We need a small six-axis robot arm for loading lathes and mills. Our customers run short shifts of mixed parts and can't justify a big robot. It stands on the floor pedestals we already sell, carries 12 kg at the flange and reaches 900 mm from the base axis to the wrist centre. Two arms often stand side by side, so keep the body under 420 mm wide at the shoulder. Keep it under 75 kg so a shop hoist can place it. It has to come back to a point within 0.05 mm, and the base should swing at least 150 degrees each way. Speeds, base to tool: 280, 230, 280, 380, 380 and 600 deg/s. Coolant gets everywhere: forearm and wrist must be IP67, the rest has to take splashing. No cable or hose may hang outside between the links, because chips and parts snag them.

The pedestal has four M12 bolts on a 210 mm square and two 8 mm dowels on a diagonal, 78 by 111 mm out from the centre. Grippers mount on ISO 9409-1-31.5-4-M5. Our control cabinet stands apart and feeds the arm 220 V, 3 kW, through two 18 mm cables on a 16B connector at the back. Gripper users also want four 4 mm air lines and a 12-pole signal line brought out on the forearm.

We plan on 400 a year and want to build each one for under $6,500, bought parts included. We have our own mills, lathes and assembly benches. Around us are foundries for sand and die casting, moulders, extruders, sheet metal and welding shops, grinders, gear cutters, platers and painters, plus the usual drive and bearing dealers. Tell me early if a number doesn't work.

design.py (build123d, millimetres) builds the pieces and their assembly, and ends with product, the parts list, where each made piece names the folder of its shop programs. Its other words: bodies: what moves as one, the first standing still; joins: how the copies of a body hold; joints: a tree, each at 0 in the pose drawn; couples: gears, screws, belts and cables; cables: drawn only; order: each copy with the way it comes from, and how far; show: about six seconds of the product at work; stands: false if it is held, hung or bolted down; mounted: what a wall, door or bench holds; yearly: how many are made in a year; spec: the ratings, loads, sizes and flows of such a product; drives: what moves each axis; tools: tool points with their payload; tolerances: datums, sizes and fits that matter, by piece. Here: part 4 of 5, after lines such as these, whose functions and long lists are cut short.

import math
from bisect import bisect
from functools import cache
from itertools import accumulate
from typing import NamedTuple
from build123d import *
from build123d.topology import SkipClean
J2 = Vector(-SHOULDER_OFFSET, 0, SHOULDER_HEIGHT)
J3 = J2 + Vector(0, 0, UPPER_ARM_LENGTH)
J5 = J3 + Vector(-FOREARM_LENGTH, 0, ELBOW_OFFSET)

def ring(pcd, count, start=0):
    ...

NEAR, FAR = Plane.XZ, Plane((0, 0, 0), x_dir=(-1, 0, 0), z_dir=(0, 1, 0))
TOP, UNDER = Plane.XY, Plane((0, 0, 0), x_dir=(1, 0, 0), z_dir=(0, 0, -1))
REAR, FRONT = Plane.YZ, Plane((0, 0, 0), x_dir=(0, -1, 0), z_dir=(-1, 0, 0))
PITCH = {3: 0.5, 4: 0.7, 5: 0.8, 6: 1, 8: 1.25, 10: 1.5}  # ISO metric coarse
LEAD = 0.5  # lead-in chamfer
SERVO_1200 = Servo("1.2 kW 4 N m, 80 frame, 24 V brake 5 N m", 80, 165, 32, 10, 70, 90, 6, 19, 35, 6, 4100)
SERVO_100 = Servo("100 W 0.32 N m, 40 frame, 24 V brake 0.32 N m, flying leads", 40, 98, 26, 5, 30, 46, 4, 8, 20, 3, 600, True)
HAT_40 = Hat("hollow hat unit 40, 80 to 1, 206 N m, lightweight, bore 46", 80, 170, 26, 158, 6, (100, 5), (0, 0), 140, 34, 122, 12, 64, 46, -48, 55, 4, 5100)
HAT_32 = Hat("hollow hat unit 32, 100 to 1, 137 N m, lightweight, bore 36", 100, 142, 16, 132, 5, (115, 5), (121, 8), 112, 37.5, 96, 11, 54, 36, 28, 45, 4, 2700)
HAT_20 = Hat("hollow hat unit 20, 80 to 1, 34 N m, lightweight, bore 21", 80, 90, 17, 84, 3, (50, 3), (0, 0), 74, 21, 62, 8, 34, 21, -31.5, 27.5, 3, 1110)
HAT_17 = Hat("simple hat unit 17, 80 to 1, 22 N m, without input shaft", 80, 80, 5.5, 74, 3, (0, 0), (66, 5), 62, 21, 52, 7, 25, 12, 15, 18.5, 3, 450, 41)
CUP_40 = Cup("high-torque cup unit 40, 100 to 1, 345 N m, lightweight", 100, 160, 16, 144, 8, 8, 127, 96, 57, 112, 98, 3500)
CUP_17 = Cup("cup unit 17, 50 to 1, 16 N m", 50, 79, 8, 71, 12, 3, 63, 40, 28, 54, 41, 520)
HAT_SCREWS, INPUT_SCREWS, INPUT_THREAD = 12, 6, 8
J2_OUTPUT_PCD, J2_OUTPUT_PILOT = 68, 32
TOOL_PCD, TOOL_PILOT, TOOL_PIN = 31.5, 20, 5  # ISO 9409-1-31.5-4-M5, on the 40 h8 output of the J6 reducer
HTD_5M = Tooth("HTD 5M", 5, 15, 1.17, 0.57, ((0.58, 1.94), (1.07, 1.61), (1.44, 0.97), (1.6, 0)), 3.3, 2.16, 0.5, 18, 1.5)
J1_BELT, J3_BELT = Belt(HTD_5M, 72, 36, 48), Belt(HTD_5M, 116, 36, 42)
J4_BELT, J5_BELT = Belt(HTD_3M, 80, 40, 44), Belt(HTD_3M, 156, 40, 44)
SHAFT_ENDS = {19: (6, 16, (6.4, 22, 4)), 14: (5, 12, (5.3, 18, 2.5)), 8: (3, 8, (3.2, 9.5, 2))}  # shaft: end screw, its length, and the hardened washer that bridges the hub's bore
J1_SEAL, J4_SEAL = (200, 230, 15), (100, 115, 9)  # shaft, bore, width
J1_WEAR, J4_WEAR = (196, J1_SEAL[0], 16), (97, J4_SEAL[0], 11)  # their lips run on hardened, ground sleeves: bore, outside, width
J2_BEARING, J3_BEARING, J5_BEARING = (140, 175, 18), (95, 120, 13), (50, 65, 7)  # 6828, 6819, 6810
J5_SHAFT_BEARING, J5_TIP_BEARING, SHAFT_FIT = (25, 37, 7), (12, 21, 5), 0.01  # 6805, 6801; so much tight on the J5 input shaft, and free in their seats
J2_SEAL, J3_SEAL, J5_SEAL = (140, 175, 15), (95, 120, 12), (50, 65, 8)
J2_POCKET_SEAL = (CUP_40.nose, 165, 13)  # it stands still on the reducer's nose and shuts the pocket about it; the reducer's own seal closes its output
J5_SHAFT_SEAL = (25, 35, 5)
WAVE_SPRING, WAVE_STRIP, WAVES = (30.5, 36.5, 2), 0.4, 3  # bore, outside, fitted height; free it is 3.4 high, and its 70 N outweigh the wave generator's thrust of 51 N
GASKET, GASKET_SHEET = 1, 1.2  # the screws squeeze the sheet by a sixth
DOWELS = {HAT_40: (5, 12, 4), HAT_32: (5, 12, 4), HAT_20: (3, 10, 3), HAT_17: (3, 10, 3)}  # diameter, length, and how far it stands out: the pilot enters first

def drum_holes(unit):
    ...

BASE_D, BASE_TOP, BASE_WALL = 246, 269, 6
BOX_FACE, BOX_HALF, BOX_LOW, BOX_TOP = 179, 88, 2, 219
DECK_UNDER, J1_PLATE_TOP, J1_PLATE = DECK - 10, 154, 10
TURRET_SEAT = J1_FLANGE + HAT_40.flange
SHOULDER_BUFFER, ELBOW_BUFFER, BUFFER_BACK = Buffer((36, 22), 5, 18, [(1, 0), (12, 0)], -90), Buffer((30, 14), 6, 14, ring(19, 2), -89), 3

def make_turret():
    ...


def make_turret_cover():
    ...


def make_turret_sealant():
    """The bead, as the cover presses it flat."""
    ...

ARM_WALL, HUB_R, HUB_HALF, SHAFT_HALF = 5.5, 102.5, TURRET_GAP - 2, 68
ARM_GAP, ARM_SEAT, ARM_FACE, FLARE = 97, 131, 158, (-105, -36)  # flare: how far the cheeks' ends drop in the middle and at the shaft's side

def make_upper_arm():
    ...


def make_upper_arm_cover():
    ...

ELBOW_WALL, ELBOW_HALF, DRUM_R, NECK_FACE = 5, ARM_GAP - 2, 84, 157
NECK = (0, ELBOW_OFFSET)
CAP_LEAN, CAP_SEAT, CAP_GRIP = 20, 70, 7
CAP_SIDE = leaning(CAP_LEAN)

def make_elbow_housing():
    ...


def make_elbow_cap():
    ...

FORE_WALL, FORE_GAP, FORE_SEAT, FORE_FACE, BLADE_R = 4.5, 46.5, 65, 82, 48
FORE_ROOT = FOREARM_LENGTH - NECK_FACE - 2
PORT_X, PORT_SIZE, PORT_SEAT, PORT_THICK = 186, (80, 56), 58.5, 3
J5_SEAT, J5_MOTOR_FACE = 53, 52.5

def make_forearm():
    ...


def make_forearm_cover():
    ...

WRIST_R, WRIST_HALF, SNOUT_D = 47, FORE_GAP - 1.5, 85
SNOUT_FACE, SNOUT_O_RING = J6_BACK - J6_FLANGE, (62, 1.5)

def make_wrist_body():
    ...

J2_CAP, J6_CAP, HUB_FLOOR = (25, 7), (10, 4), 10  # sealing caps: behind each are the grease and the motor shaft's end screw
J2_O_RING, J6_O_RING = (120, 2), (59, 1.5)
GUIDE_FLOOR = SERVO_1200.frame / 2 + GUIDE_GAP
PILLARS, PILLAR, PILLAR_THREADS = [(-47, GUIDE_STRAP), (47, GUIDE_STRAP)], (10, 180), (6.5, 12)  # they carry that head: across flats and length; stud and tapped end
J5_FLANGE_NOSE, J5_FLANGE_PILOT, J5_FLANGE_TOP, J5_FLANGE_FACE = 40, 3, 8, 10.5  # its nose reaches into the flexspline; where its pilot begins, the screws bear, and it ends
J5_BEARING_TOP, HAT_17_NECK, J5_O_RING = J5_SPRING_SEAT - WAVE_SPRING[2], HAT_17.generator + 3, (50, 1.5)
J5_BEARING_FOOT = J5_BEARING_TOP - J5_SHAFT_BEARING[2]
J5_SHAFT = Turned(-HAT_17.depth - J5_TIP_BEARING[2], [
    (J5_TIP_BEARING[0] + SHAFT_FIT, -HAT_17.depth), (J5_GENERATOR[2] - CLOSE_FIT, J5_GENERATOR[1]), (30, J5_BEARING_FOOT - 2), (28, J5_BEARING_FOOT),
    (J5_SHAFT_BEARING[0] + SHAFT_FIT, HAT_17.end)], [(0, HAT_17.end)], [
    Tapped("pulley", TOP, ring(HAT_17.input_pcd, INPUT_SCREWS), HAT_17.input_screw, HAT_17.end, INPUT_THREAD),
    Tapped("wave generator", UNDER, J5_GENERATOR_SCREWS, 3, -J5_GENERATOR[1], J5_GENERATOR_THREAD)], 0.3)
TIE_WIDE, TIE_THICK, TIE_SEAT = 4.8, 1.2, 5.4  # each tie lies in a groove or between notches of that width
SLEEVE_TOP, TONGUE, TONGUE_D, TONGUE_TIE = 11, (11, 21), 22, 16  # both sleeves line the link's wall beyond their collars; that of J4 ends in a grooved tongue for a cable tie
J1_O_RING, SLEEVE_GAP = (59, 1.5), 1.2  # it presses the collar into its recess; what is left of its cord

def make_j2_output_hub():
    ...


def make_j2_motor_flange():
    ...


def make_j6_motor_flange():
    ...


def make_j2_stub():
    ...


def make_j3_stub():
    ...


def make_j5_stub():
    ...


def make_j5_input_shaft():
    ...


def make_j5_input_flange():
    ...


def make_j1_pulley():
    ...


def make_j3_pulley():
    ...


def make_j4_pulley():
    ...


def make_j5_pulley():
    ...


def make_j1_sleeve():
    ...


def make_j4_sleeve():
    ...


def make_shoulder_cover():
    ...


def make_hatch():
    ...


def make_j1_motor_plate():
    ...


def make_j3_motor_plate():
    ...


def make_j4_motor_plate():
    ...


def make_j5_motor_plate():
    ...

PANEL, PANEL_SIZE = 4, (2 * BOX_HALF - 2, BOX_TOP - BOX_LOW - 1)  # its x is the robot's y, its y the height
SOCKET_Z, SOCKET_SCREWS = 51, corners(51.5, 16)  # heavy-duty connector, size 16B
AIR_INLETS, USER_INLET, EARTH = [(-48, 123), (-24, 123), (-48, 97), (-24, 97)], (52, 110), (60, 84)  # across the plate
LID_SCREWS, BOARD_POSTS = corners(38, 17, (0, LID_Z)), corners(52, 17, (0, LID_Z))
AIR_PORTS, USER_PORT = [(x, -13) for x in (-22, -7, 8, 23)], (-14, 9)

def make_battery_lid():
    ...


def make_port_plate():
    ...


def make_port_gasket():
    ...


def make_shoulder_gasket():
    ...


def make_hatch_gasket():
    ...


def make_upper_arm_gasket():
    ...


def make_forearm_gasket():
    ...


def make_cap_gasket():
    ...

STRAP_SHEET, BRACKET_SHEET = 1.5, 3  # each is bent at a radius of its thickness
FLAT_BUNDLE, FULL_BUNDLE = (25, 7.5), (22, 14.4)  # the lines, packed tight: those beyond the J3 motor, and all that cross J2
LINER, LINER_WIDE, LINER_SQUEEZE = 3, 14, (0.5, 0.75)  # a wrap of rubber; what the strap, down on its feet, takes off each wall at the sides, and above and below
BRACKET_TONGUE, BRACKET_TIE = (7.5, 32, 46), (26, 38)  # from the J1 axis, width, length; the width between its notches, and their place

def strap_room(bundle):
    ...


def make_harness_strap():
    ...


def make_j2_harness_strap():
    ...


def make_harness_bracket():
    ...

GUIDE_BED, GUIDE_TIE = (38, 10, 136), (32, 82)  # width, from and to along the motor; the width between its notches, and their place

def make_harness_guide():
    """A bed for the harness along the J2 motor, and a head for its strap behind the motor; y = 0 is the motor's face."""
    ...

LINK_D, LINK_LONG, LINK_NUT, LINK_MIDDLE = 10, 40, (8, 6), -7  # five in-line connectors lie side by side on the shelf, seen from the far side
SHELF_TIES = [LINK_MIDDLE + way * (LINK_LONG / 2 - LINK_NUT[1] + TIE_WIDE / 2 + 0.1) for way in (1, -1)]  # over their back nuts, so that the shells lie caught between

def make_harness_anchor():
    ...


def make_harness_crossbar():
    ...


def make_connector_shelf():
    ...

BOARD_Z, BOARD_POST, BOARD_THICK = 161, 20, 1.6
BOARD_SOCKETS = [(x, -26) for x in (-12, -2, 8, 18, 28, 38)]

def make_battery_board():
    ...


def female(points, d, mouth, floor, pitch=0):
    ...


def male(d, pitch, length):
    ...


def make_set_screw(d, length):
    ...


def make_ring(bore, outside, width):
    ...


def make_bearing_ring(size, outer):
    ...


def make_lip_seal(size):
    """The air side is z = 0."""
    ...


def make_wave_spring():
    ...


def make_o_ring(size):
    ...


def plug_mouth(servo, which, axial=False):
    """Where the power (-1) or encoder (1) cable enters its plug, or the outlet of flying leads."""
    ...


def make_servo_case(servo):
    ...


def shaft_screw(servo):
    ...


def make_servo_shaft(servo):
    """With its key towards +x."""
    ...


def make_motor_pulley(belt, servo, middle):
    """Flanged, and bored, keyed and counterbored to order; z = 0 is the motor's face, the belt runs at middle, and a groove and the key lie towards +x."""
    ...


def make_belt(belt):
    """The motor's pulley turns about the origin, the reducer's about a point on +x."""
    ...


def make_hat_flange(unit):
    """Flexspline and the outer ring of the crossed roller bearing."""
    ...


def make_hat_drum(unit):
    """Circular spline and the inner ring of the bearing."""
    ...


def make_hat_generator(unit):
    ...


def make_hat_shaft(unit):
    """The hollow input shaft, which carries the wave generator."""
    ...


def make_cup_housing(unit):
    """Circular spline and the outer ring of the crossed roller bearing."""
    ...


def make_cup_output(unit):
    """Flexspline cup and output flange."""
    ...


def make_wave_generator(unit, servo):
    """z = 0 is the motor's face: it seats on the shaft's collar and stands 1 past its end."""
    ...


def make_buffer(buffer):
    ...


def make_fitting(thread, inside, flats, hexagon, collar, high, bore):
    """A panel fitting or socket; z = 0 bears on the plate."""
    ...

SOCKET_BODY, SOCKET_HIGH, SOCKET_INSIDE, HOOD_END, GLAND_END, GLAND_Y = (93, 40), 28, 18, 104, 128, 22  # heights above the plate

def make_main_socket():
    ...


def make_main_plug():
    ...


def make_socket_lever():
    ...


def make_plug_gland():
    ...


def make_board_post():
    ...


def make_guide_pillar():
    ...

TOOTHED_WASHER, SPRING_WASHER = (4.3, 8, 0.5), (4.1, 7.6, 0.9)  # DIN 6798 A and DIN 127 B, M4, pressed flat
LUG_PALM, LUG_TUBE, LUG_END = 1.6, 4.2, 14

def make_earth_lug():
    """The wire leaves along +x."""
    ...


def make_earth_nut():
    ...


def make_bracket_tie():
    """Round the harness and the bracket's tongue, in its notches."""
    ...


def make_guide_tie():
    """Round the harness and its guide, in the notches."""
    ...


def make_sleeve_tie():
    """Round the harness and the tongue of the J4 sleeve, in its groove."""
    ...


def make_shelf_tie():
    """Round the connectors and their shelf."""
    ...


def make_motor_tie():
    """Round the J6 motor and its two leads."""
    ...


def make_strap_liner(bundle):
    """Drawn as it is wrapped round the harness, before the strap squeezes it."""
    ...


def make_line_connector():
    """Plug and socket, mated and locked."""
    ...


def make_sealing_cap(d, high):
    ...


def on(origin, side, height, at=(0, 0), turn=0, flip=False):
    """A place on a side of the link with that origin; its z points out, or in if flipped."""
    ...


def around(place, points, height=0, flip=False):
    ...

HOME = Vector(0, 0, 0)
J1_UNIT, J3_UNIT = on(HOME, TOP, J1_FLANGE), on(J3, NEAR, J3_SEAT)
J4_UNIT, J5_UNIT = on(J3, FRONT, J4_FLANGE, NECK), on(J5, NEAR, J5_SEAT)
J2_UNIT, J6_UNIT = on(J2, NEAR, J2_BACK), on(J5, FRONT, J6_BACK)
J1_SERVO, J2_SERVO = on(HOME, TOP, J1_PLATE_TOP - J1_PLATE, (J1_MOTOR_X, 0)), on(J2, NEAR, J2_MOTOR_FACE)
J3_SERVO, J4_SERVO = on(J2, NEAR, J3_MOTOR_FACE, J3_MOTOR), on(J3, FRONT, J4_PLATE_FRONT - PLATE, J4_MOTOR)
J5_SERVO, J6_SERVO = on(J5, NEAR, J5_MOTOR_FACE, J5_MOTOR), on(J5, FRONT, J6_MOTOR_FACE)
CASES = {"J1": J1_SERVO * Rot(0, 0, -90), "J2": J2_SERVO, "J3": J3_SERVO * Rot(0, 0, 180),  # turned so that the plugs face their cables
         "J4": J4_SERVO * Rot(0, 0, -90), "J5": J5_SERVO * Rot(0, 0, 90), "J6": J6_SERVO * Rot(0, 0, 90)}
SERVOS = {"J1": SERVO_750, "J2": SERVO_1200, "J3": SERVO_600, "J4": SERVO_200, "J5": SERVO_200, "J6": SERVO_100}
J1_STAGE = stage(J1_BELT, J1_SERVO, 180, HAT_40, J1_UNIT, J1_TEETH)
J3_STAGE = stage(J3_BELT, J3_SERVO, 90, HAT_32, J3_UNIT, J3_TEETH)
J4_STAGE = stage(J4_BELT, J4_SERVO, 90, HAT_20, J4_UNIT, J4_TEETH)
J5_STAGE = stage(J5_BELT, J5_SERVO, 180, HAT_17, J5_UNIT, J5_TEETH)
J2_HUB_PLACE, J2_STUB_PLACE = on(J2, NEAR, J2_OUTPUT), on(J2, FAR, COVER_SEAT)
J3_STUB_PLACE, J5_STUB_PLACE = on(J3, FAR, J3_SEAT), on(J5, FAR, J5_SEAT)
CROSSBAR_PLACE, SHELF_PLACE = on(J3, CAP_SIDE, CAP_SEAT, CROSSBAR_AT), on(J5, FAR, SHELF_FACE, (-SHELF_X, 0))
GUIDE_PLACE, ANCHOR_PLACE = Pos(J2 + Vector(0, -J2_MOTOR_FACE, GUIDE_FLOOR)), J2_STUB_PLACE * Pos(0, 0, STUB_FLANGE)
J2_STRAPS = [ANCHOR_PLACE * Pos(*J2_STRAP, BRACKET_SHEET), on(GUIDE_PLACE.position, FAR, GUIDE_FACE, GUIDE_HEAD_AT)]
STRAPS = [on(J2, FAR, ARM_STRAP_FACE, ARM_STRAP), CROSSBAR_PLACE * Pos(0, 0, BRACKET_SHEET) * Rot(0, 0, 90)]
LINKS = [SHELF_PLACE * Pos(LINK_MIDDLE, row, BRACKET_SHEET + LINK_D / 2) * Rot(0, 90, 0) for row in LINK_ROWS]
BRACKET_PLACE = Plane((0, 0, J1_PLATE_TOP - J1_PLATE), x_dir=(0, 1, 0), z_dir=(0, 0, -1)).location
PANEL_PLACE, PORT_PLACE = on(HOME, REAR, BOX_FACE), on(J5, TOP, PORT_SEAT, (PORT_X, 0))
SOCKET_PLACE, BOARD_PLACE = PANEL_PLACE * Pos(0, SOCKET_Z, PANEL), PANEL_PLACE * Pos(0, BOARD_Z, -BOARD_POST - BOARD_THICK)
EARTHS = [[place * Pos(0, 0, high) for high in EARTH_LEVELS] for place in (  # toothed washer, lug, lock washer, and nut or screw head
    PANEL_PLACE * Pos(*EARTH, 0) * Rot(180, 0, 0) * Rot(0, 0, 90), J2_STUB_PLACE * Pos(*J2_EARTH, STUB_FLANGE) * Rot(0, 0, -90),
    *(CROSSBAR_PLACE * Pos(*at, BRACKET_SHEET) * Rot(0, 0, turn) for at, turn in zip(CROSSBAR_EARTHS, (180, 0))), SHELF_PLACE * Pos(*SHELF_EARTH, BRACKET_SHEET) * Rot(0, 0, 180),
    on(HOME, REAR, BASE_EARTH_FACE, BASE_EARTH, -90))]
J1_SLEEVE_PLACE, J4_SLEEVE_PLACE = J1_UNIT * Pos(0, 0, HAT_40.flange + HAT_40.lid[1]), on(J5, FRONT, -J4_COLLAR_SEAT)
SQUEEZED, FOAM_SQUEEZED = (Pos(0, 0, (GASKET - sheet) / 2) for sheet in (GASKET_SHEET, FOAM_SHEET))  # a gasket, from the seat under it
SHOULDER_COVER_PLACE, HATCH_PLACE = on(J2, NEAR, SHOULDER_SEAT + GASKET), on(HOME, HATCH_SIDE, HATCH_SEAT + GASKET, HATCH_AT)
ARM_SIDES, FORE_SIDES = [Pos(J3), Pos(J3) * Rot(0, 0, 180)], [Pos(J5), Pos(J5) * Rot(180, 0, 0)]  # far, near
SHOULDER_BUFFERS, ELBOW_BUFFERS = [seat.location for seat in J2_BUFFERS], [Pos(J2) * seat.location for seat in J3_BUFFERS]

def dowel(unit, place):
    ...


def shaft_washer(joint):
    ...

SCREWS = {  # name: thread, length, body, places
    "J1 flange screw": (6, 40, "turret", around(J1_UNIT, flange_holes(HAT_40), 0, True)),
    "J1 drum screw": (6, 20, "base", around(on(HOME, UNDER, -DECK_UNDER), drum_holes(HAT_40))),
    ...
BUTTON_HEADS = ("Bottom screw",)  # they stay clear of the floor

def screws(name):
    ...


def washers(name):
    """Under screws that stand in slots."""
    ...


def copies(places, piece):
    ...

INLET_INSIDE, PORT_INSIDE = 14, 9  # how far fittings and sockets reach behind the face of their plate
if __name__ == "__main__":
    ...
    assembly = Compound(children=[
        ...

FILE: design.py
        PANEL_PLACE * Pos(0, 0, PANEL + GASKET) * make_battery_lid(),  # Battery lid-1
        BOARD_PLACE * make_battery_board(),  # Battery board-1
        *copies(around(PANEL_PLACE, BOARD_POSTS, -BOARD_POST), make_board_post()),  # Board post
        *copies([stack[0] for stack in EARTHS], make_ring(*TOOTHED_WASHER)),  # Earth toothed washer
        *copies([stack[1] for stack in EARTHS], make_earth_lug()),  # Earth lug
        *copies([stack[2] for stack in EARTHS], make_ring(*SPRING_WASHER)),  # Earth lock washer
        EARTHS[0][3] * make_earth_nut(),  # Earth nut-1
        SOCKET_PLACE * make_main_socket(),  # Main socket-1
        SOCKET_PLACE * make_main_plug(),  # Main plug-1
        *copies([SOCKET_PLACE, SOCKET_PLACE * Rot(0, 0, 180)], make_socket_lever()),  # Socket lever
        *copies(around(SOCKET_PLACE, ring(2 * GLAND_Y, 2), HOOD_END), make_plug_gland()),  # Plug gland
        *copies(around(PANEL_PLACE, AIR_INLETS, PANEL), make_fitting(12, INLET_INSIDE, 17, 4, 13, 13, 4)),  # Air inlet
        PANEL_PLACE * Pos(*USER_INLET, PANEL) * make_fitting(16, INLET_INSIDE, 19, 3, 17, 12, 11),  # User inlet-1
        on(HOME, TOP, BASE_TOP + 1.5, flip=True) * make_lip_seal(J1_SEAL),  # J1 seal-1
        on(HOME, TOP, TURRET_SEAT) * make_ring(*J1_WEAR),  # J1 wear sleeve-1
        dowel(HAT_40, J1_UNIT),  # J1 dowel-1
        J1_UNIT * make_hat_flange(HAT_40),  # J1 reducer flange-1
        J1_UNIT * make_hat_drum(HAT_40),  # J1 reducer drum-1
        J1_STAGE.input * make_hat_shaft(HAT_40),  # J1 reducer shaft-1
        J1_STAGE.driven * make_j1_pulley(),  # J1 reducer pulley-1
        J1_SLEEVE_PLACE * make_j1_sleeve(),  # J1 cable sleeve-1
        J1_SLEEVE_PLACE * Pos(0, 0, SLEEVE_GAP / 2) * make_o_ring(J1_O_RING),  # J1 O-ring-1
        J1_SERVO * make_j1_motor_plate(),  # J1 motor plate-1
        BRACKET_PLACE * make_harness_bracket(),  # Harness bracket-1
        on(HOME, TOP, J1_PLATE_TOP - J1_PLATE - BRACKET_TIE[1] - TIE_WIDE / 2) * make_bracket_tie(),  # J1 cable tie-1
        Pos(HOME) * make_turret(),  # Turret-1
        Pos(HOME) * make_turret_cover(),  # Turret cover-1
        Pos(HOME) * make_turret_sealant(),  # Turret cover sealant-1
        SHOULDER_COVER_PLACE * make_shoulder_cover(),  # Shoulder cover-1
        SHOULDER_COVER_PLACE * Pos(0, 0, -GASKET) * SQUEEZED * make_shoulder_gasket(),  # Shoulder gasket-1
        HATCH_PLACE * make_hatch(),  # Hatch cover-1
        HATCH_PLACE * Pos(0, 0, -GASKET) * SQUEEZED * make_hatch_gasket(),  # Hatch gasket-1
        *copies(SHOULDER_BUFFERS, make_buffer(SHOULDER_BUFFER)),  # J2 buffer
        J2_HUB_PLACE * make_j2_output_hub(),  # J2 output hub-1
        J2_HUB_PLACE * Pos(0, 0, HUB_FLOOR - J2_CAP[1] - LEAD) * make_sealing_cap(*J2_CAP),  # J2 sealing cap-1
        J2_STUB_PLACE * make_j2_stub(),  # J2 stub-1
        ANCHOR_PLACE * make_harness_anchor(),  # Harness anchor-1
        *copies(J2_STRAPS, make_j2_harness_strap()),  # J2 harness strap
        *copies(J2_STRAPS, make_strap_liner(FULL_BUNDLE)),  # J2 strap liner
        *copies(STRAPS, make_harness_strap()),  # Harness strap
        *copies(STRAPS, make_strap_liner(FLAT_BUNDLE)),  # Strap liner
        Pos(J2) * make_upper_arm(),  # Upper arm-1
        *copies(ARM_SIDES, make_upper_arm_cover()),  # Upper arm cover
        *copies([side * FAR.offset(ARM_SEAT).location * SQUEEZED for side in ARM_SIDES], make_upper_arm_gasket()),  # Upper arm gasket
        J2_UNIT * make_cup_housing(CUP_40),  # J2 reducer housing-1
        J2_UNIT * make_cup_output(CUP_40),  # J2 reducer output-1
        J2_SERVO * make_wave_generator(CUP_40, SERVO_1200),  # J2 wave generator-1
        shaft_washer("J2"),  # J2 shaft washer-1
        J2_SERVO * make_j2_motor_flange(),  # J2 motor flange-1
        J2_UNIT * Pos(0, 0, -J2_O_RING[1] / 4) * make_o_ring(J2_O_RING),  # J2 O-ring-1
        on(J2, FAR, HUB_HALF, flip=True) * make_lip_seal(J2_SEAL),  # J2 seal-1
        on(J2, NEAR, HUB_HALF, flip=True) * make_lip_seal(J2_POCKET_SEAL),  # J2 pocket seal-1
        on(J2, FAR, HUB_HALF - J2_SEAL[2], flip=True) * make_bearing_ring(J2_BEARING, True),  # J2 bearing outer ring-1
        on(J2, FAR, HUB_HALF - J2_SEAL[2], flip=True) * make_bearing_ring(J2_BEARING, False),  # J2 bearing inner ring-1
        GUIDE_PLACE * make_harness_guide(),  # Harness guide-1
        *copies(around(J2_SERVO, PILLARS, 0, True), make_guide_pillar()),  # Guide pillar
        GUIDE_PLACE * Pos(0, GUIDE_TIE[1] + TIE_WIDE / 2, 0) * Rot(90, 0, 0) * make_guide_tie(),  # J2 cable tie-1
        *copies(ELBOW_BUFFERS, make_buffer(ELBOW_BUFFER)),  # J3 buffer
        dowel(HAT_32, J3_UNIT),  # J3 dowel-1
        J3_UNIT * make_hat_flange(HAT_32),  # J3 reducer flange-1
        J3_UNIT * make_hat_drum(HAT_32),  # J3 reducer drum-1
        J3_STAGE.input * make_hat_shaft(HAT_32),  # J3 reducer shaft-1
        J3_STAGE.driven * make_j3_pulley(),  # J3 reducer pulley-1
        J3_SERVO * make_j3_motor_plate(),  # J3 motor plate-1
        J3_STUB_PLACE * make_j3_stub(),  # J3 stub-1
        on(J3, FAR, ELBOW_HALF, flip=True) * make_lip_seal(J3_SEAL),  # J3 seal-1
        on(J3, FAR, ELBOW_HALF - J3_SEAL[2], flip=True) * make_bearing_ring(J3_BEARING, True),  # J3 bearing outer ring-1
        on(J3, FAR, ELBOW_HALF - J3_SEAL[2], flip=True) * make_bearing_ring(J3_BEARING, False),  # J3 bearing inner ring-1
        Pos(J3) * make_elbow_housing(),  # Elbow housing-1
        Pos(J3) * make_elbow_cap(),  # Elbow cover-1
        on(J3, CAP_SIDE, CAP_SEAT) * SQUEEZED * make_cap_gasket(),  # Elbow gasket-1
        on(J3, FRONT, NECK_FACE, NECK, flip=True) * make_lip_seal(J4_SEAL),  # J4 seal-1
        on(J5, REAR, FORE_ROOT) * make_ring(*J4_WEAR),  # J4 wear sleeve-1
        CROSSBAR_PLACE * make_harness_crossbar(),  # Harness crossbar-1
        dowel(HAT_20, J4_UNIT),  # J4 dowel-1
        J4_UNIT * make_hat_flange(HAT_20),  # J4 reducer flange-1
        J4_UNIT * make_hat_drum(HAT_20),  # J4 reducer drum-1
        J4_STAGE.input * make_hat_shaft(HAT_20),  # J4 reducer shaft-1
        J4_STAGE.driven * make_j4_pulley(),  # J4 reducer pulley-1
        J4_SLEEVE_PLACE * make_j4_sleeve(),  # J4 cable sleeve-1
        J4_SLEEVE_PLACE * Pos(0, 0, TONGUE_TIE - TIE_WIDE / 2) * make_sleeve_tie(),  # J4 cable tie-1
        J4_SERVO * make_j4_motor_plate(),  # J4 motor plate-1
        Pos(J5) * make_forearm(),  # Forearm-1
        *copies(FORE_SIDES, make_forearm_cover()),  # Forearm cover
        *copies([side * FAR.offset(FORE_SEAT).location * SQUEEZED for side in FORE_SIDES], make_forearm_gasket()),  # Forearm gasket
        PORT_PLACE * Pos(0, 0, -GASKET) * FOAM_SQUEEZED * make_port_gasket(),  # Port gasket-1
        PORT_PLACE * make_port_plate(),  # Port plate-1
        *copies(around(PORT_PLACE, AIR_PORTS, PORT_THICK), make_fitting(8, PORT_INSIDE, 10, 1.5, 9, 3, 4)),  # Air port
        PORT_PLACE * Pos(*USER_PORT, PORT_THICK) * make_fitting(16, PORT_INSIDE, 22, 2, 23, 4.5, 11),  # User port-1
        SHELF_PLACE * make_connector_shelf(),  # Connector shelf-1
        *copies(LINKS, make_line_connector()),  # Line connector
        *copies([SHELF_PLACE * Pos(u - TIE_WIDE / 2, 0, 0) * REAR.location for u in SHELF_TIES], make_shelf_tie()),  # Shelf cable tie
        dowel(HAT_17, J5_UNIT),  # J5 dowel-1
        J5_UNIT * make_hat_flange(HAT_17),  # J5 reducer flange-1
        J5_UNIT * make_hat_drum(HAT_17),  # J5 reducer drum-1
        J5_STAGE.input * make_hat_generator(HAT_17),  # J5 wave generator-1
        J5_STAGE.input * make_j5_input_shaft(),  # J5 input shaft-1
        J5_UNIT * make_j5_input_flange(),  # J5 input flange-1
        on(J5, NEAR, J5_SEAT + J5_FLANGE_FACE, flip=True) * make_lip_seal(J5_SHAFT_SEAL),  # J5 shaft seal-1
        J5_UNIT * Pos(0, 0, HAT_17.flange + J5_O_RING[1] / 4) * make_o_ring(J5_O_RING),  # J5 O-ring-1
        J5_UNIT * Pos(0, 0, J5_BEARING_TOP) * make_wave_spring(),  # J5 wave washer-1
        J5_UNIT * Pos(0, 0, J5_BEARING_FOOT) * make_bearing_ring(J5_SHAFT_BEARING, True),  # J5 shaft bearing outer ring-1
        J5_UNIT * Pos(0, 0, J5_BEARING_FOOT) * make_bearing_ring(J5_SHAFT_BEARING, False),  # J5 shaft bearing inner ring-1
        J5_UNIT * Pos(0, 0, J5_SHAFT.start) * make_bearing_ring(J5_TIP_BEARING, True),  # J5 tip bearing outer ring-1
        J5_UNIT * Pos(0, 0, J5_SHAFT.start) * make_bearing_ring(J5_TIP_BEARING, False),  # J5 tip bearing inner ring-1
        J5_STAGE.driven * make_j5_pulley(),  # J5 reducer pulley-1
        J5_SERVO * make_j5_motor_plate(),  # J5 motor plate-1
        J5_STUB_PLACE * make_j5_stub(),  # J5 stub-1
        on(J5, FAR, WRIST_HALF, flip=True) * make_lip_seal(J5_SEAL),  # J5 seal-1
        on(J5, FAR, WRIST_HALF - J5_SEAL[2], flip=True) * make_bearing_ring(J5_BEARING, True),  # J5 bearing outer ring-1

        on(J5, FAR, WRIST_HALF - J5_SEAL[2], flip=True) * make_bearing_ring(J5_BEARING, False),  # J5 bearing inner ring-1
        Pos(J5) * make_wrist_body(),  # Wrist body-1
        on(J5, TOP, WRIST_R) * make_set_screw(5, 5),  # Wrist plug-1
        J6_SERVO * make_j6_motor_flange(),  # J6 motor flange-1
        on(J5, FRONT, SNOUT_FACE - SNOUT_O_RING[1] / 4) * make_o_ring(SNOUT_O_RING),  # Wrist O-ring-1
        J6_UNIT * Pos(0, 0, -J6_O_RING[1] / 4) * make_o_ring(J6_O_RING),  # J6 O-ring-1
        J6_UNIT * make_cup_housing(CUP_17),  # J6 reducer housing-1
        J6_UNIT * make_cup_output(CUP_17),  # Tool flange-1
        J6_SERVO * make_wave_generator(CUP_17, SERVO_100),  # J6 wave generator-1
        shaft_washer("J6"),  # J6 shaft washer-1
        J6_UNIT * Pos(0, 0, CUP_17.length - 8) * make_sealing_cap(*J6_CAP),  # J6 sealing cap-1
        CASES["J1"] * make_servo_case(SERVOS["J1"]),  # J1 motor-1
        J1_STAGE.shaft * make_servo_shaft(SERVOS["J1"]),  # J1 motor shaft-1
        J1_STAGE.shaft * make_motor_pulley(J1_BELT, SERVOS["J1"], J1_STAGE.middle),  # J1 motor pulley-1
        shaft_washer("J1"),  # J1 shaft washer-1
        J1_STAGE.belt * make_belt(J1_BELT),  # J1 belt-1
        CASES["J2"] * make_servo_case(SERVOS["J2"]),  # J2 motor-1
        J2_SERVO * make_servo_shaft(SERVOS["J2"]),  # J2 motor shaft-1
        CASES["J3"] * make_servo_case(SERVOS["J3"]),  # J3 motor-1
        J3_STAGE.shaft * make_servo_shaft(SERVOS["J3"]),  # J3 motor shaft-1
        J3_STAGE.shaft * make_motor_pulley(J3_BELT, SERVOS["J3"], J3_STAGE.middle),  # J3 motor pulley-1
        shaft_washer("J3"),  # J3 shaft washer-1
        J3_STAGE.belt * make_belt(J3_BELT),  # J3 belt-1
        CASES["J4"] * make_servo_case(SERVOS["J4"]),  # J4 motor-1
        J4_STAGE.shaft * make_servo_shaft(SERVOS["J4"]),  # J4 motor shaft-1
        J4_STAGE.shaft * make_motor_pulley(J4_BELT, SERVOS["J4"], J4_STAGE.middle),  # J4 motor pulley-1
        shaft_washer("J4"),  # J4 shaft washer-1
        J4_STAGE.belt * make_belt(J4_BELT),  # J4 belt-1
        CASES["J5"] * make_servo_case(SERVOS["J5"]),  # J5 motor-1
        J5_STAGE.shaft * make_servo_shaft(SERVOS["J5"]),  # J5 motor shaft-1
        J5_STAGE.shaft * make_motor_pulley(J5_BELT, SERVOS["J5"], J5_STAGE.middle),  # J5 motor pulley-1
        shaft_washer("J5"),  # J5 shaft washer-1
        J5_STAGE.belt * make_belt(J5_BELT),  # J5 belt-1
        CASES["J6"] * make_servo_case(SERVOS["J6"]),  # J6 motor-1
        J6_SERVO * make_servo_shaft(SERVOS["J6"]),  # J6 motor shaft-1
        CASES["J6"] * Pos(0, 0, SERVO_100.tail - SERVO_100.length + 1) * make_motor_tie(),  # J6 cable tie-1
        *screws("J1 flange screw"),  # J1 flange screw
        *screws("J1 drum screw"),  # J1 drum screw
        *screws("J1 pulley screw"),  # J1 pulley screw
        *screws("J1 motor screw"),  # J1 motor screw
        *washers("J1 plate screw"),  # J1 plate washer
        *screws("J1 plate screw"),  # J1 plate screw
        *screws("J1 shaft screw, thread lock"),  # J1 shaft screw, thread lock
        *screws("Bracket screw, thread lock"),  # Bracket screw, thread lock
        *screws("J2 flange screw"),  # J2 flange screw
        *screws("J2 motor screw"),  # J2 motor screw
        *screws("J2 shaft screw, thread lock"),  # J2 shaft screw, thread lock
        *screws("J2 output screw"),  # J2 output screw
        *screws("J2 hub screw"),  # J2 hub screw
        *screws("J2 stub screw"),  # J2 stub screw
        *screws("J2 anchor screw"),  # J2 anchor screw
        *screws("J2 buffer screw, thread lock"),  # J2 buffer screw, thread lock
        *screws("Turret strap screw, thread lock"),  # Turret strap screw, thread lock
        *screws("Guide screw, thread lock"),  # Guide screw, thread lock
        *screws("Pillar screw, thread lock"),  # Pillar screw, thread lock
        *screws("Guide strap screw, thread lock"),  # Guide strap screw, thread lock
        *screws("J3 flange screw"),  # J3 flange screw
        *screws("J3 drum screw"),  # J3 drum screw
        *screws("J3 pulley screw"),  # J3 pulley screw
        *screws("J3 motor screw"),  # J3 motor screw
        *washers("J3 plate screw"),  # J3 plate washer
        *screws("J3 plate screw"),  # J3 plate screw
        *screws("J3 shaft screw, thread lock"),  # J3 shaft screw, thread lock
        *screws("J3 stub screw"),  # J3 stub screw
        *screws("J3 buffer screw, thread lock"),  # J3 buffer screw, thread lock
        *screws("Arm strap screw, thread lock"),  # Arm strap screw, thread lock
        *screws("Crossbar screw, thread lock"),  # Crossbar screw, thread lock
        *screws("Elbow strap screw, thread lock"),  # Elbow strap screw, thread lock
        *screws("J4 sleeve screw"),  # J4 sleeve screw
        *screws("J4 flange screw"),  # J4 flange screw
        *screws("J4 drum screw"),  # J4 drum screw
        *screws("J4 pulley screw"),  # J4 pulley screw
        *screws("J4 motor screw"),  # J4 motor screw
        *washers("J4 plate screw"),  # J4 plate washer
        *screws("J4 plate screw"),  # J4 plate screw
        *screws("J4 shaft screw, thread lock"),  # J4 shaft screw, thread lock
        *screws("J5 flange screw"),  # J5 flange screw
        *screws("J5 generator screw"),  # J5 generator screw
        *screws("J5 drum screw"),  # J5 drum screw
        *screws("J5 pulley screw"),  # J5 pulley screw
        *screws("J5 motor screw"),  # J5 motor screw
        *washers("J5 plate screw"),  # J5 plate washer
        *screws("J5 plate screw"),  # J5 plate screw
        *screws("J5 shaft screw, thread lock"),  # J5 shaft screw, thread lock
        *screws("J5 stub screw"),  # J5 stub screw
        *screws("Shelf screw, thread lock"),  # Shelf screw, thread lock
        *screws("J6 flange screw"),  # J6 flange screw
        *screws("J6 motor screw"),  # J6 motor screw
        *screws("J6 shaft screw, thread lock"),  # J6 shaft screw, thread lock
        *screws("Bottom screw"),  # Bottom screw
        *screws("Panel screw"),  # Panel screw
        *screws("Socket screw"),  # Socket screw
        *screws("Earth screw"),  # Earth screw
        *screws("Base earth screw"),  # Base earth screw
        *screws("Turret earth screw"),  # Turret earth screw
        *screws("Elbow earth screw"),  # Elbow earth screw
        *screws("Forearm earth screw"),  # Forearm earth screw
        *screws("Lid screw"),  # Lid screw
        *screws("Post screw"),  # Post screw
        *screws("Board screw"),  # Board screw
        *screws("Port screw"),  # Port screw
        *screws("Shoulder cover screw"),  # Shoulder cover screw
        *screws("Hatch cover screw, thread lock"),  # Hatch cover screw, thread lock
        *screws("Turret cover screw"),  # Turret cover screw
        *screws("Short turret cover screw"),  # Short turret cover screw
        *screws("Long turret cover screw"),  # Long turret cover screw
        *screws("Arm cover screw"),  # Arm cover screw
        *screws("Elbow cover screw"),  # Elbow cover screw
        *screws("Forearm cover screw"),  # Forearm cover screw
    ])

# ================================================================ harness
BACK, AHEAD, LEFT, RIGHT, RISE, FALL = (1, 0, 0), (-1, 0, 0), (0, -1, 0), (0, 1, 0), (0, 0, 1), (0, 0, -1)
INSERT_X, LANE = BOX_FACE + PANEL - SOCKET_INSIDE, 4.1
LOW, HIGH, ROW = -LANE / 2, LANE / 2, 0.87 * LANE
NESTED = ("J4 power", "J4 encoder", "air 1", "air 2", "air 3", "air 4", "J5 encoder", "J5 power", "J6 encoder", "J6 power", "user", "J3 encoder")  # the 4 mm lines, by turns below and above
FLAT = {name: (2 * k - 10, 1.75 if k % 2 else -1.75) for k, name in enumerate(NESTED)} | {"elbow earth": (11.3, 1.3), "forearm earth": (-11.3, 1.3)}  # across and over, as the low straps grip them
GUIDED = {name: (across - 3, over) for name, (across, over) in (FLAT | {"J3 power": (15.9, -1), "elbow earth": FLAT["forearm earth"]}).items()}  # on the harness guide
FULL = {  # in the J1 sleeve and the straps of J2, which the turret's earth passes by
    "J2 power": (-7, 3.2), "J2 encoder": (9, 5.1), "J3 power": (8.2, -4.4), "J3 encoder": (9, 0.3), "J4 power": (-5.9, -5), "J4 encoder": (-9, -2.5),
    "J5 power": (2.7, 5.2), "J5 encoder": (0.7, 1.7), "J6 power": (5.7, 2.6), "J6 encoder": (3.6, -5.2), "user": (4.7, -1.3),
    "air 1": (-1.9, -5.2), "air 2": (-3.1, -1.4), "air 3": (0.8, -2.3), "air 4": (-1.3, 5.2), "elbow earth": (-9.2, -5.8), "turret earth": (-11.7, 5.8)}
ROUND = {  # in the J4 sleeve
    "air 1": (-LANE, -ROW), "air 3": (0, -ROW), "user": (LANE, -ROW), "air 2": (-1.5 * LANE, 0), "air 4": (LOW, 0), "J5 encoder": (HIGH, 0), "J6 encoder": (1.5 * LANE, 0),
    "forearm earth": (-5.2, 5.2), "J5 power": (0, ROW), "J6 power": (LANE, ROW)}


def ahead(place, *point):
    return tuple((place * Pos(*point)).position)


def under_strap(place, owner, heading, wide, bundle=FLAT_BUNDLE, layers=FLAT):
    """Where the bundle enters and leaves a strap's liner."""
    middle = Vector(ahead(place, 0, 0, strap_room(bundle)[1] / 2))
    return [(owner, middle + Vector(heading) * way * LINER_WIDE / 2, heading, wide, layers) for way in (-1, 1)]


GUIDE_Z, CAP_UP = J2.Z + GUIDE_FLOOR + BRACKET_SHEET + FLAT_BUNDLE[1] / 2, -CAP_SIDE.x_dir
J1_BUNDLE_Y = BRACKET_TONGUE[0] - FULL_BUNDLE[1] / 2
IN_BASE = [  # body, point, heading, the way in which the bundle is wide, its layers
    ("base", (92, -62, 52), AHEAD, FALL, FULL),
    ("base", (34, -52, 54), (-0.8, 0.6, 0.1), (0.1, 0.2, -1), FULL),
    ("base", (0, J1_BUNDLE_Y, J1_PLATE_TOP - J1_PLATE - BRACKET_TONGUE[2]), RISE, BACK, FULL),
    ("turret", (0, J1_BUNDLE_Y, 272), RISE, BACK, FULL),
    ("turret", (12, 55, 318), (0.2, 0.95, 0.15), BACK, FULL)]
J2_LOOP = [("upper arm", (J2.X - 20, 160, J2.Z - 50), (-0.1, 0.1, 1), BACK, FULL)]  # with this slack the loop bends at a radius of 32 or more over the whole range
OVER_J2 = IN_BASE + under_strap(J2_STRAPS[0], "turret", RISE, BACK, FULL_BUNDLE, FULL) + J2_LOOP + under_strap(J2_STRAPS[1], "upper arm", RISE, BACK, FULL_BUNDLE, FULL)
TO_ARM = OVER_J2 + [
    ("upper arm", (J2.X, 140, GUIDE_Z + 6), LEFT, BACK, FULL),
    ("upper arm", (J2.X, 70, GUIDE_Z), LEFT, BACK, GUIDED),
    ("upper arm", (J2.X, 48, GUIDE_Z), LEFT, BACK, GUIDED),
    ("upper arm", (J2.X, 16, 620), RISE, BACK, GUIDED)]
ELBOW_STRAP = under_strap(STRAPS[1], "elbow", CAP_UP, RIGHT)
TO_ELBOW = TO_ARM + [
    ("upper arm", (J2.X, 32, 695), (0, 0.4, 0.92), BACK, FLAT),
    ("upper arm", (J2.X, 100, 775), (0, 0.6, 0.8), BACK, FLAT),
    *under_strap(STRAPS[0], "upper arm", RISE, BACK),
    ("upper arm", (J2.X, 134, 925), RISE, BACK, FLAT),
    ("upper arm", (J2.X, 92, 970), LEFT, BACK, FLAT),
    ("elbow", (-22, 52, 948), (0.7, -0.55, -0.45), (0.6, 0.8, 0), FLAT),
    ("elbow", (24, 14, 952), (0.55, -0.5, 0.67), (0.5, 0.85, 0), FLAT),
    *ELBOW_STRAP]
THROUGH_J4 = [
    ("elbow", (-16, 0, 1030), AHEAD, RIGHT, FLAT),
    ("elbow", (-120, 0, J5.Z), AHEAD, RIGHT, ROUND),
    ("forearm", ahead(J4_SLEEVE_PLACE, 0, 0, TONGUE[1]), AHEAD, RIGHT, ROUND)]
LINE_LINKS = {"J6 power": 0, "J5 power": 1, "J6 encoder": 2, "J5 encoder": 3, "user": 4}


def lane(route, name):
    """One line's way along the bundle."""
    way = []
    for owner, point, heading, wide, layers in route:
        heading, (across, over) = Vector(heading).normalized(), layers[name]
        wide = (Vector(wide) - heading * heading.dot(Vector(wide))).normalized()
        way.append([owner, list(Vector(point) + wide * across + heading.cross(wide) * over), list(heading)])
    return way


def pin(y, z):
    return ["base", [INSERT_X, y, SOCKET_Z + z], AHEAD]


def from_socket(name, route):
    across, over = FULL[name]
    return [pin(over - 18, -across), *lane(route, name)]


def into(owner, place, mouth, heading):
    """The end of a line at a point of a piece, in the piece's own axes."""
    return [owner, list(ahead(place, *mouth)), list(Vector(ahead(place, *heading)) - place.position)]


def out_of(end):
    return [*end[:2], [-k for k in end[2]]]


def into_motor(joint, owner, which, axial=False):
    servo = SERVOS[joint]
    return into(owner, CASES[joint], plug_mouth(servo, which, axial), FALL if servo.leads else RISE if axial else LEFT)


def into_lug(owner, k):
    return into(owner, EARTHS[k][1], (LUG_END, 0, LUG_TUBE / 2), AHEAD)


def into_link(name, way):
    """The rear (-1) or front (1) end of a line's connector on the shelf."""
    return into("forearm", LINKS[LINE_LINKS[name]], (0, 0, way * LINK_LONG / 2), (0, 0, -way))


def cable(d, finish, *through):
    return {"d": d, "finish": finish, "through": list(through)}


def motor_lines(joint, power, way):
    """Power with brake, and encoder; way gives the points of each from its name and its plug."""
    return [cable(d, finish, *way(f"{joint} {name}", which)) for d, finish, name, which in ((power, "orange rubber", "power", -1), (4, "green rubber", "encoder", 1))]


def to_j2(name, which):
    """With the bundle through both straps, then back beside the guide's neck: nothing moves at the plug."""
    end = into_motor("J2", "upper arm", which)
    x, y, z = end[1]
    return [*from_socket(name, OVER_J2), ["upper arm", [x - 5 * which, y + 24, z + 25], (0.2 * which, -1, 0)], end]


def to_j3(name, which):
    return [*from_socket(name, TO_ARM), into_motor("J3", "upper arm", which)]


def to_j4(name, which):
    end = into_motor("J4", "elbow", which)
    x, y, z = end[1]
    return [*from_socket(name, TO_ELBOW), ["elbow", [2, -32, 1016 - 3 * which], (-0.7, -0.7, 0)], ["elbow", [x, y - 20 - 3 * which, z + 20], FALL], end]


def to_shelf(name):
    end = into_link(name, -1)
    return [["forearm", [-245, 32, (J5.Z + end[1][2]) / 2], [0, 1, (end[1][2] - J5.Z) / 40]], end]


def past_j4(name):
    return [*lane(THROUGH_J4, name), *to_shelf(name)]


def to_j5(name, which):
    end = into_motor("J5", "forearm", which)
    x, y, z = end[1]
    return [out_of(into_link(name, 1)), ["forearm", [x, y + 26, z], AHEAD], ["forearm", [x - 13, y + 13, z], LEFT], end]


def to_j6(name, which):
    end = into_motor("J6", "wrist", which)
    z = end[1][2]
    return [out_of(into_link(name, 1)), ["forearm", [-400, 68, z], AHEAD], ["forearm", [-462, 70, z], AHEAD], ["wrist", [-484, 42, z], LEFT], ["wrist", [-469, 22, z], BACK], end]


def from_panel(name, inlet):
    return [["base", [BOX_FACE + PANEL - INLET_INSIDE, *inlet], AHEAD], ["base", [134, (inlet[0] - 120) / 3 - 8 * (inlet[0] < 0), (inlet[1] + 62) / 2], [-0.7, -0.7 if inlet[0] > 0 else -0.3, -0.5]],
            *lane(TO_ELBOW, name)]


def into_port(at):
    return into("forearm", PORT_PLACE, (*at, PORT_THICK - PORT_INSIDE), RISE)


def air_line(name, inlet, port):
    over_motor = {"air 3": [["forearm", (-266, 3, 1048), (-0.9, 0, 0.4)]], "air 1": [["forearm", (-267, -3, 1052), (-1, 0, 0.3)]]}.get(name, [])
    return cable(4, "blue plastic", *from_panel(name, inlet), *lane(THROUGH_J4, name), *over_motor, into_port(port))


def earth(*through):
    return cable(2.7, "green rubber", *through)


# The harness is built and tested on the bench. Its lines are loose fine-stranded ETFE cores (150 C, 600 V) in braided sleeves, not jacketed cables, and nylon air tubes (100 C).
# They twist and flex between clamps: over 0.35 m at J1, 0.23 m at J2, 0.3 m at J3, 0.3 m at J4 and 0.2 m at J5. Their PTFE wrap and grease in the joints are not drawn
# Rails, all from the controller's cabinet through the main connector. Its two-channel stop circuit brakes the motors under power, then cuts the amplifiers and the brake supply (stop category 1):
#   motor power, 3 x 220 V and earth, one amplifier each, peak: J1 16 A (7 mm, 1 mm2), J2 24 A (8 mm, 1.5 mm2), J3 13 A (5.5 mm, 0.75 mm2); J4 and J5 5.5 A, J6 4.5 A (4 mm: four 0.34 mm2 cores of 1.1)
#   brakes, 24 V, 0.3 to 0.6 A each: one output each, on a pair of 0.8 mm cores in that motor's power line
#   encoders, 5 V, 0.1 A each, with RS-485 to their amplifiers: a green 4 mm line each, three screened pairs of 0.7 mm cores
#   encoder backup, 3.6 V, 0.2 mA: from the battery board, a lead to each encoder line's contacts in the main socket
#   user lines, 24 V, 0.5 A, twelve 0.7 mm cores, and four 4 mm air tubes: connector plate to port plate
#   protective earth, 2.5 mm2: from the main socket to lugs on the base, the connector plate, the turret's J2 stub (all masked from paint or anodising there) and the elbow's crossbar, and on to the
#     forearm's shelf, where the earth cores of J5 and J6 join it; the upper arm is earthed by the cores of J2 and J3, the wrist by that of J6, each through bare seats
# The lines of J5, J6 and the user socket part at the connectors on the shelf, which are slim enough to pass the J4 sleeve: the forearm and the wrist come off without unpinning.
CABLES = [
    *(cable(18, "black rubber", ["base", [BOX_FACE + PANEL + GLAND_END, y, SOCKET_Z], BACK], ["base", [476, y, SOCKET_Z], BACK]) for y in (-GLAND_Y, GLAND_Y)),
    cable(7, "orange rubber", pin(16, -12), into_motor("J1", "base", -1)),
    cable(4, "green rubber", pin(-5, -13), into_motor("J1", "base", 1)),
    *motor_lines("J2", 8, to_j2), *motor_lines("J3", 5.5, to_j3), *motor_lines("J4", 4, to_j4),
    *(line for joint in ("J5", "J6") for line in motor_lines(joint, 4, lambda name, _: from_socket(name, TO_ELBOW) + past_j4(name))),
    *motor_lines("J5", 4, to_j5), *motor_lines("J6", 4, to_j6),
    cable(4, "grey rubber", *from_panel("user", USER_INLET), *past_j4("user")),
    cable(4, "grey rubber", out_of(into_link("user", 1)), ["forearm", [-320, 42, 1048], (0, -1, 0.3)], ["forearm", [-304, 20, 1055], (0.5, -0.8, 0.2)], into_port(USER_PORT)),
    *(air_line(f"air {k}", inlet, port) for k, inlet, port in zip((3, 1, 4, 2), AIR_INLETS, AIR_PORTS)),
    *(cable(2, "red rubber", ["base", [BOX_FACE - BOARD_POST + 2.5, y, BOARD_Z + z - 6], FALL], ["base", [152, y * 0.7 + 6, 76], FALL], ["base", [INSERT_X, y * 0.7 + 6, SOCKET_Z + 12], BACK]) for y, z in BOARD_SOCKETS),
    earth(pin(34, -13), ["base", [152, 46, 38], RIGHT], into_lug("base", 0)),
    earth(pin(34, 13), ["base", [126, 46, 48], FALL], ["base", [139, 60, 32], BACK], into_lug("base", 5)),
    earth(*from_socket("turret earth", IN_BASE), ["turret", [-50, 125, 380], (-0.6, 0.3, 0.75)], ["turret", [-112, 138, 465], (-0.4, 0, 0.9)], into_lug("turret", 1)),
    earth(*from_socket("elbow earth", TO_ELBOW), ["elbow", list(ahead(CROSSBAR_PLACE, -28, 31, 7)), RIGHT], into_lug("elbow", 2)),
    earth(out_of(into_lug("elbow", 3)), ["elbow", list(ahead(CROSSBAR_PLACE, 28, -32, 6)), RIGHT], *lane(ELBOW_STRAP + THROUGH_J4, "forearm earth"),
          ["forearm", [-246, 8, 994], (0, 1, -0.5)], ["forearm", [-250, 50, 987], RIGHT], into_lug("forearm", 4)),
]

# ================================================================ the product
BLUE = "#3273f0 paint"
CAST, BAR, SHEET, NBR = "aluminium A356", "aluminium 6061-T6", "aluminium 5052-H32", "rubber NBR"  # the foundry treats its castings to T6, which is no step of its own here
MADE = {
    **{name: (CAST, BLUE) for name in ("Base", "Turret", "Turret cover", "Upper arm", "Upper arm cover", "Elbow housing", "Elbow cover", "Forearm", "Forearm cover", "Wrist body")},
    "Shoulder cover": (BAR, BLUE), "Hatch cover": (BAR, BLUE), "Port plate": (SHEET, BLUE), "J6 motor flange": (BAR, "#3a3b3d paint"),
    **{name: (BAR, "aluminium") for name in ("J2 output hub", "J2 motor flange", "J2 stub", "J3 stub", "J5 stub")},
    **{f"{joint} {name}": (BAR, "aluminium") for joint in ("J1", "J3", "J4", "J5") for name in ("reducer pulley", "motor plate")},
    "J1 cable sleeve": ("acetal (POM)", "white plastic"), "J4 cable sleeve": (BAR, "aluminium"),
    "Connector plate": (SHEET, "aluminium"), "Battery lid": (SHEET, "aluminium"),
    **{name: ("steel DC01", "zinc steel") for name in ("Bottom plate", "Harness strap", "Harness bracket")},
    **{f"{name} gasket": (NBR, "black rubber") for name in ("Upper arm", "Elbow", "Forearm", "Bottom", "Shoulder", "Hatch")},
    **{f"{name} gasket": ("foam", "black rubber") for name in ("Panel", "Port", "Lid")},
    "Battery board": ("FR4", "green plastic"),
    **{name: ("steel DC01", "zinc steel") for name in ("Harness guide", "Harness crossbar", "Connector shelf")},
    "J5 input shaft": ("steel C45", "blackened steel"), "J5 input flange": (BAR, "aluminium"),
    **{name: ("steel DC01", "zinc steel") for name in ("Harness anchor", "J2 harness strap")}}
BELTS = {"J1": (J1_BELT, J1_STAGE, HAT_40), "J3": (J3_BELT, J3_STAGE, HAT_32), "J4": (J4_BELT, J4_STAGE, HAT_20), "J5": (J5_BELT, J5_STAGE, HAT_17)}
CUPS = {"J2": (CUP_40, "J2 reducer output"), "J6": (CUP_17, "Tool flange")}
INPUTS = {joint: f"{joint} wave generator" if unit.generator else f"{joint} reducer shaft" for joint, (_, _, unit) in BELTS.items()}
BEARINGS = {"J2": ("6828", J2_BEARING, 860), "J3": ("6819", J3_BEARING, 300), "J5": ("6810", J5_BEARING, 52), "J5 shaft": ("6805", J5_SHAFT_BEARING, 22), "J5 tip": ("6801", J5_TIP_BEARING, 6)}
SEALS = {"J1": J1_SEAL, "J2": J2_SEAL, "J3": J3_SEAL, "J4": J4_SEAL, "J5": J5_SEAL, "J2 pocket": J2_POCKET_SEAL, "J5 shaft": J5_SHAFT_SEAL}
TIES = {"J1": "Harness bracket", "J2": "Harness guide", "J4": "J4 cable sleeve", "J6": "J6 motor"}
CONNECTOR = "heavy-duty connector set 16B, 400 V, 25 A power and signal contacts, two levers, two M25 glands"


def bought(name, material, finish, grams, threads=None, **more):
    return {"bought": name, "material": material, "finish": finish, "grams": round(grams, 1), **({"threads": threads} if threads else {}), **more}


PIECES = {name: {"folder": name.lower().replace(" ", "_"), "material": material, "finish": finish} for name, (material, finish) in MADE.items()}
PIECES |= {name: {"bought": f"ISO{7380 if name in BUTTON_HEADS else 4762} M{d}x{length}", **({"finish": BLUE} if "cover" in name or "Port" in name else {"finish": "black steel"} if name[0] == "J" else {})}
           for name, (d, length, _, _) in SCREWS.items()}
for joint, servo in SERVOS.items():
    name, screw = f"AC servo motor 220 V, {servo.name}, keyed shaft {servo.shaft} x {servo.reach}, oil seal, 23-bit absolute encoder, thermal protector", shaft_screw(servo)
    PIECES[f"{joint} motor"] = bought(name, "steel", "black paint", 0.95 * servo.grams)
    PIECES[f"{joint} motor shaft"] = bought(name, "steel", "bright steel", 0.05 * servo.grams, female([(0, 0)], screw, servo.reach, servo.reach - 2.5 * screw))
    PIECES[f"{joint} shaft washer"] = bought("shaft end washer {} x {} x {}, hardened 45 to 50 HRC".format(*SHAFT_ENDS[servo.shaft][2]), "steel", "blackened steel", {6: 10.9, 5: 4.6, 3: 1}[screw])
for joint, (belt, _, unit) in BELTS.items():
    name, tooth, servo = f"strain wave reducer, {unit.name}", belt.tooth, SERVOS[joint]
    flange, drum, inner = (share * unit.grams for share in ((0.34, 0.53, 0.13) if unit.generator else (0.52, 0.42, 0.06)))
    PIECES[f"{joint} reducer flange"] = bought(name, "alloy steel", "grey steel", flange)
    PIECES[f"{joint} reducer drum"] = bought(name, "alloy steel", "bright steel", drum, female(drum_holes(unit), unit.screw, -unit.depth, unit.thread - unit.depth))
    PIECES[INPUTS[joint]] = bought(name, "alloy steel", "bright steel", inner,
                                   None if unit.generator else female(ring(unit.input_pcd, INPUT_SCREWS), unit.input_screw, unit.end, unit.end - math.copysign(INPUT_THREAD, unit.end)))
    PIECES[f"{joint} dowel"] = {"bought": "ISO2338 {}x{}".format(*DOWELS[unit])}
    PIECES[f"{joint} motor pulley"] = bought(f"timing pulley {tooth.name}, {belt.driver} teeth, {tooth.width} mm belt, bore {servo.shaft}, keyway", "aluminium 6061", "aluminium", 130 if tooth is HTD_5M else 35)
    PIECES[f"{joint} plate washer"] = {"bought": f"ISO7089 M{SCREWS[f'{joint} plate screw'][0]}"}
    PIECES[f"{joint} belt"] = bought(f"timing belt {tooth.name}, {tooth.width} wide, endless, {belt.teeth * tooth.pitch} long, {belt.teeth} teeth", "rubber", "black rubber",
                                     0.0007 * belt.teeth * tooth.pitch ** 2 * tooth.width, flexible=True)
for joint, (unit, output) in CUPS.items():
    name = f"strain wave reducer, {unit.name}"
    share = 0.33 if unit is CUP_40 else 0.19  # of its mass turns with the output
    PIECES[f"{joint} reducer housing"] = bought(name, "alloy steel", "#4a4b4d paint", (0.88 - share) * unit.grams)
    PIECES[f"{joint} wave generator"] = bought(name, "alloy steel", "bright steel", 0.12 * unit.grams)
    PIECES[output] = bought(name, "alloy steel", "blackened steel", share * unit.grams,
                            female(ring(J2_OUTPUT_PCD, 8), 10, unit.length, unit.length - 18) if unit is CUP_40 else female(ring(TOOL_PCD, 4, 45), 5, unit.length, unit.length - 8))
for joint, (number, size, grams) in BEARINGS.items():
    for part, share in (("outer", 0.65), ("inner", 0.35)):
        PIECES[f"{joint} bearing {part} ring"] = bought("thin section ball bearing {}-2RS C3, {} x {} x {}".format(number, *size), "bearing steel", "ground steel", share * grams)
for joint, size in SEALS.items():
    fast = size is J5_SHAFT_SEAL  # its lip runs at 6.7 m/s
    PIECES[f"{joint} seal"] = bought("rotary shaft seal {} x {} x {}, type A, {}".format(*size, "fkm" if fast else "nbr"), "rubber", "black rubber", 4 if fast else 0.055 * size[1] * size[2])
PIECES |= {
    **{f"{joint} O-ring": {"bought": "ORING {}x{}".format(*size)} for joint, size in (("J1", J1_O_RING), ("J2", J2_O_RING), ("J5", J5_O_RING), ("J6", J6_O_RING), ("Wrist", SNOUT_O_RING))},
    **{f"{joint} sealing cap": bought("sealing cap {} x {}, nbr".format(*size), "rubber", "black rubber", grams) for joint, size, grams in (("J2", J2_CAP, 5), ("J6", J6_CAP, 0.5))},
    **{f"{joint} wear sleeve": bought("shaft wear sleeve {} x {} x {}, hardened 58 HRC, plunge ground Ra 0.4".format(*size), "stainless steel", "ground steel", grams)
       for joint, size, grams in (("J1", J1_WEAR, 155), ("J4", J4_WEAR, 40))},
    **{f"{name} cable tie": bought("cable tie 4.8 x 200, heat-stabilised nylon, 220 N", "PA6", "black plastic", 1, flexible=True) for name in (*TIES, "Shelf")},
    **{name: bought("self-adhesive EPDM strip 14 x 3, 40 Shore A, from the roll", "rubber", "black rubber", 4, flexible=True) for name in ("Strap liner", "J2 strap liner")},
    "Guide pillar": bought("hexagon standoff M5 x {1}, {0} across flats, male and female".format(*PILLAR), "steel", "zinc steel", 122,
                           male(5, PITCH[5], PILLAR_THREADS[0]) + female([(0, 0)], 5, PILLAR[1], PILLAR[1] - PILLAR_THREADS[1])),
    "J5 wave washer": bought("wave washer for bearing preload {} x {}, 3.4 high, 70 N at {}".format(*WAVE_SPRING), "spring steel", "blackened steel", 1, flexible=True),
    "Line connector": bought("in-line circular connector pair, keyed push-pull, 10 x 40; 6 poles 250 V 6 A, or 12 poles 60 V 2 A", "PA6", "black plastic", 6),
    "Turret cover sealant": bought("liquid gasket, RTV silicone, from the tube", "silicone", "grey rubber", 3),
    "Drain plug": {"bought": "ISO4026 M6x6", "finish": "stainless steel"},
    "Wrist plug": {"bought": "ISO4026 M5x5", "finish": "stainless steel"},
    **{f"{joint} buffer": bought("polyurethane stop pad {} x {} x {}, 90 Shore A, bonded to a steel back, two counterbores for M4".format(*buffer.size, buffer.high), "rubber", "#d8c45a plastic", grams)
       for joint, buffer, grams in (("J2", SHOULDER_BUFFER, 26), ("J3", ELBOW_BUFFER, 10))},
    "Earth toothed washer": bought("serrated lock washer M4, DIN 6798 A", "stainless steel", "stainless steel", 0.1),
    "Earth lug": bought("bare ring terminal 2.5 mm2, M4", "copper, tinned", "tin", 1.2),
    "Earth lock washer": bought("spring lock washer M4, DIN 127 B, 4.1 x 7.6 x 0.9", "zinc steel", "zinc steel", 0.2),
    "Earth nut": {"bought": "ISO4032 M4"},
    "Board post": bought("hexagon standoff M3 x 20", "brass", "brass", 3.4, female([(0, 0)], 3, 0, BOARD_POST)),
    "Main socket": bought(CONNECTOR, "aluminium", "#dcdedf paint", 190), "Main plug": bought(CONNECTOR, "aluminium", "#dcdedf paint", 310),
    "Socket lever": bought(CONNECTOR, "PA6", "black plastic", 18), "Plug gland": bought(CONNECTOR, "PA6", "black plastic", 20),
    "Air inlet": bought("bulkhead push-in union for 4 mm tube, M12 x 1", "brass", "nickel", 16, male(12, 1, INLET_INSIDE)),
    "Air port": bought("bulkhead push-in union for 4 mm tube, M8 x 1", "brass", "blackened steel", 5, male(8, 1, PORT_INSIDE)),
    "User inlet": bought("circular panel plug, 12 poles, 60 V 2 A, M16 x 1", "brass", "nickel", 22, male(16, 1, INLET_INSIDE)),
    "User port": bought("circular panel socket, 12 poles, 60 V 2 A, M16 x 1, IP67", "brass", "blackened steel", 20, male(16, 1, PORT_INSIDE))}


def named(*names):
    """Copies by name: all of a screw's, or the first of a piece that has no number."""
    return [copy for name in names for copy in ([f"{name}-{k + 1}" for k in range(len(SCREWS[name][3]))] if name in SCREWS else [name if name[-1].isdigit() else f"{name}-1"])]


def several(name, count):
    return [f"{name}-{k + 1}" for k in range(count)]


def slot_washers(joint):
    return tuple(several(f"{joint} plate washer", 4))


def earthing(k):
    return [f"Earth {name}-{k}" for name in ("toothed washer", "lug", "lock washer")]


def strap(k):
    return f"Strap liner-{k}", f"Harness strap-{k}"


def j2_strap(k):
    return f"J2 strap liner-{k}", f"J2 harness strap-{k}"
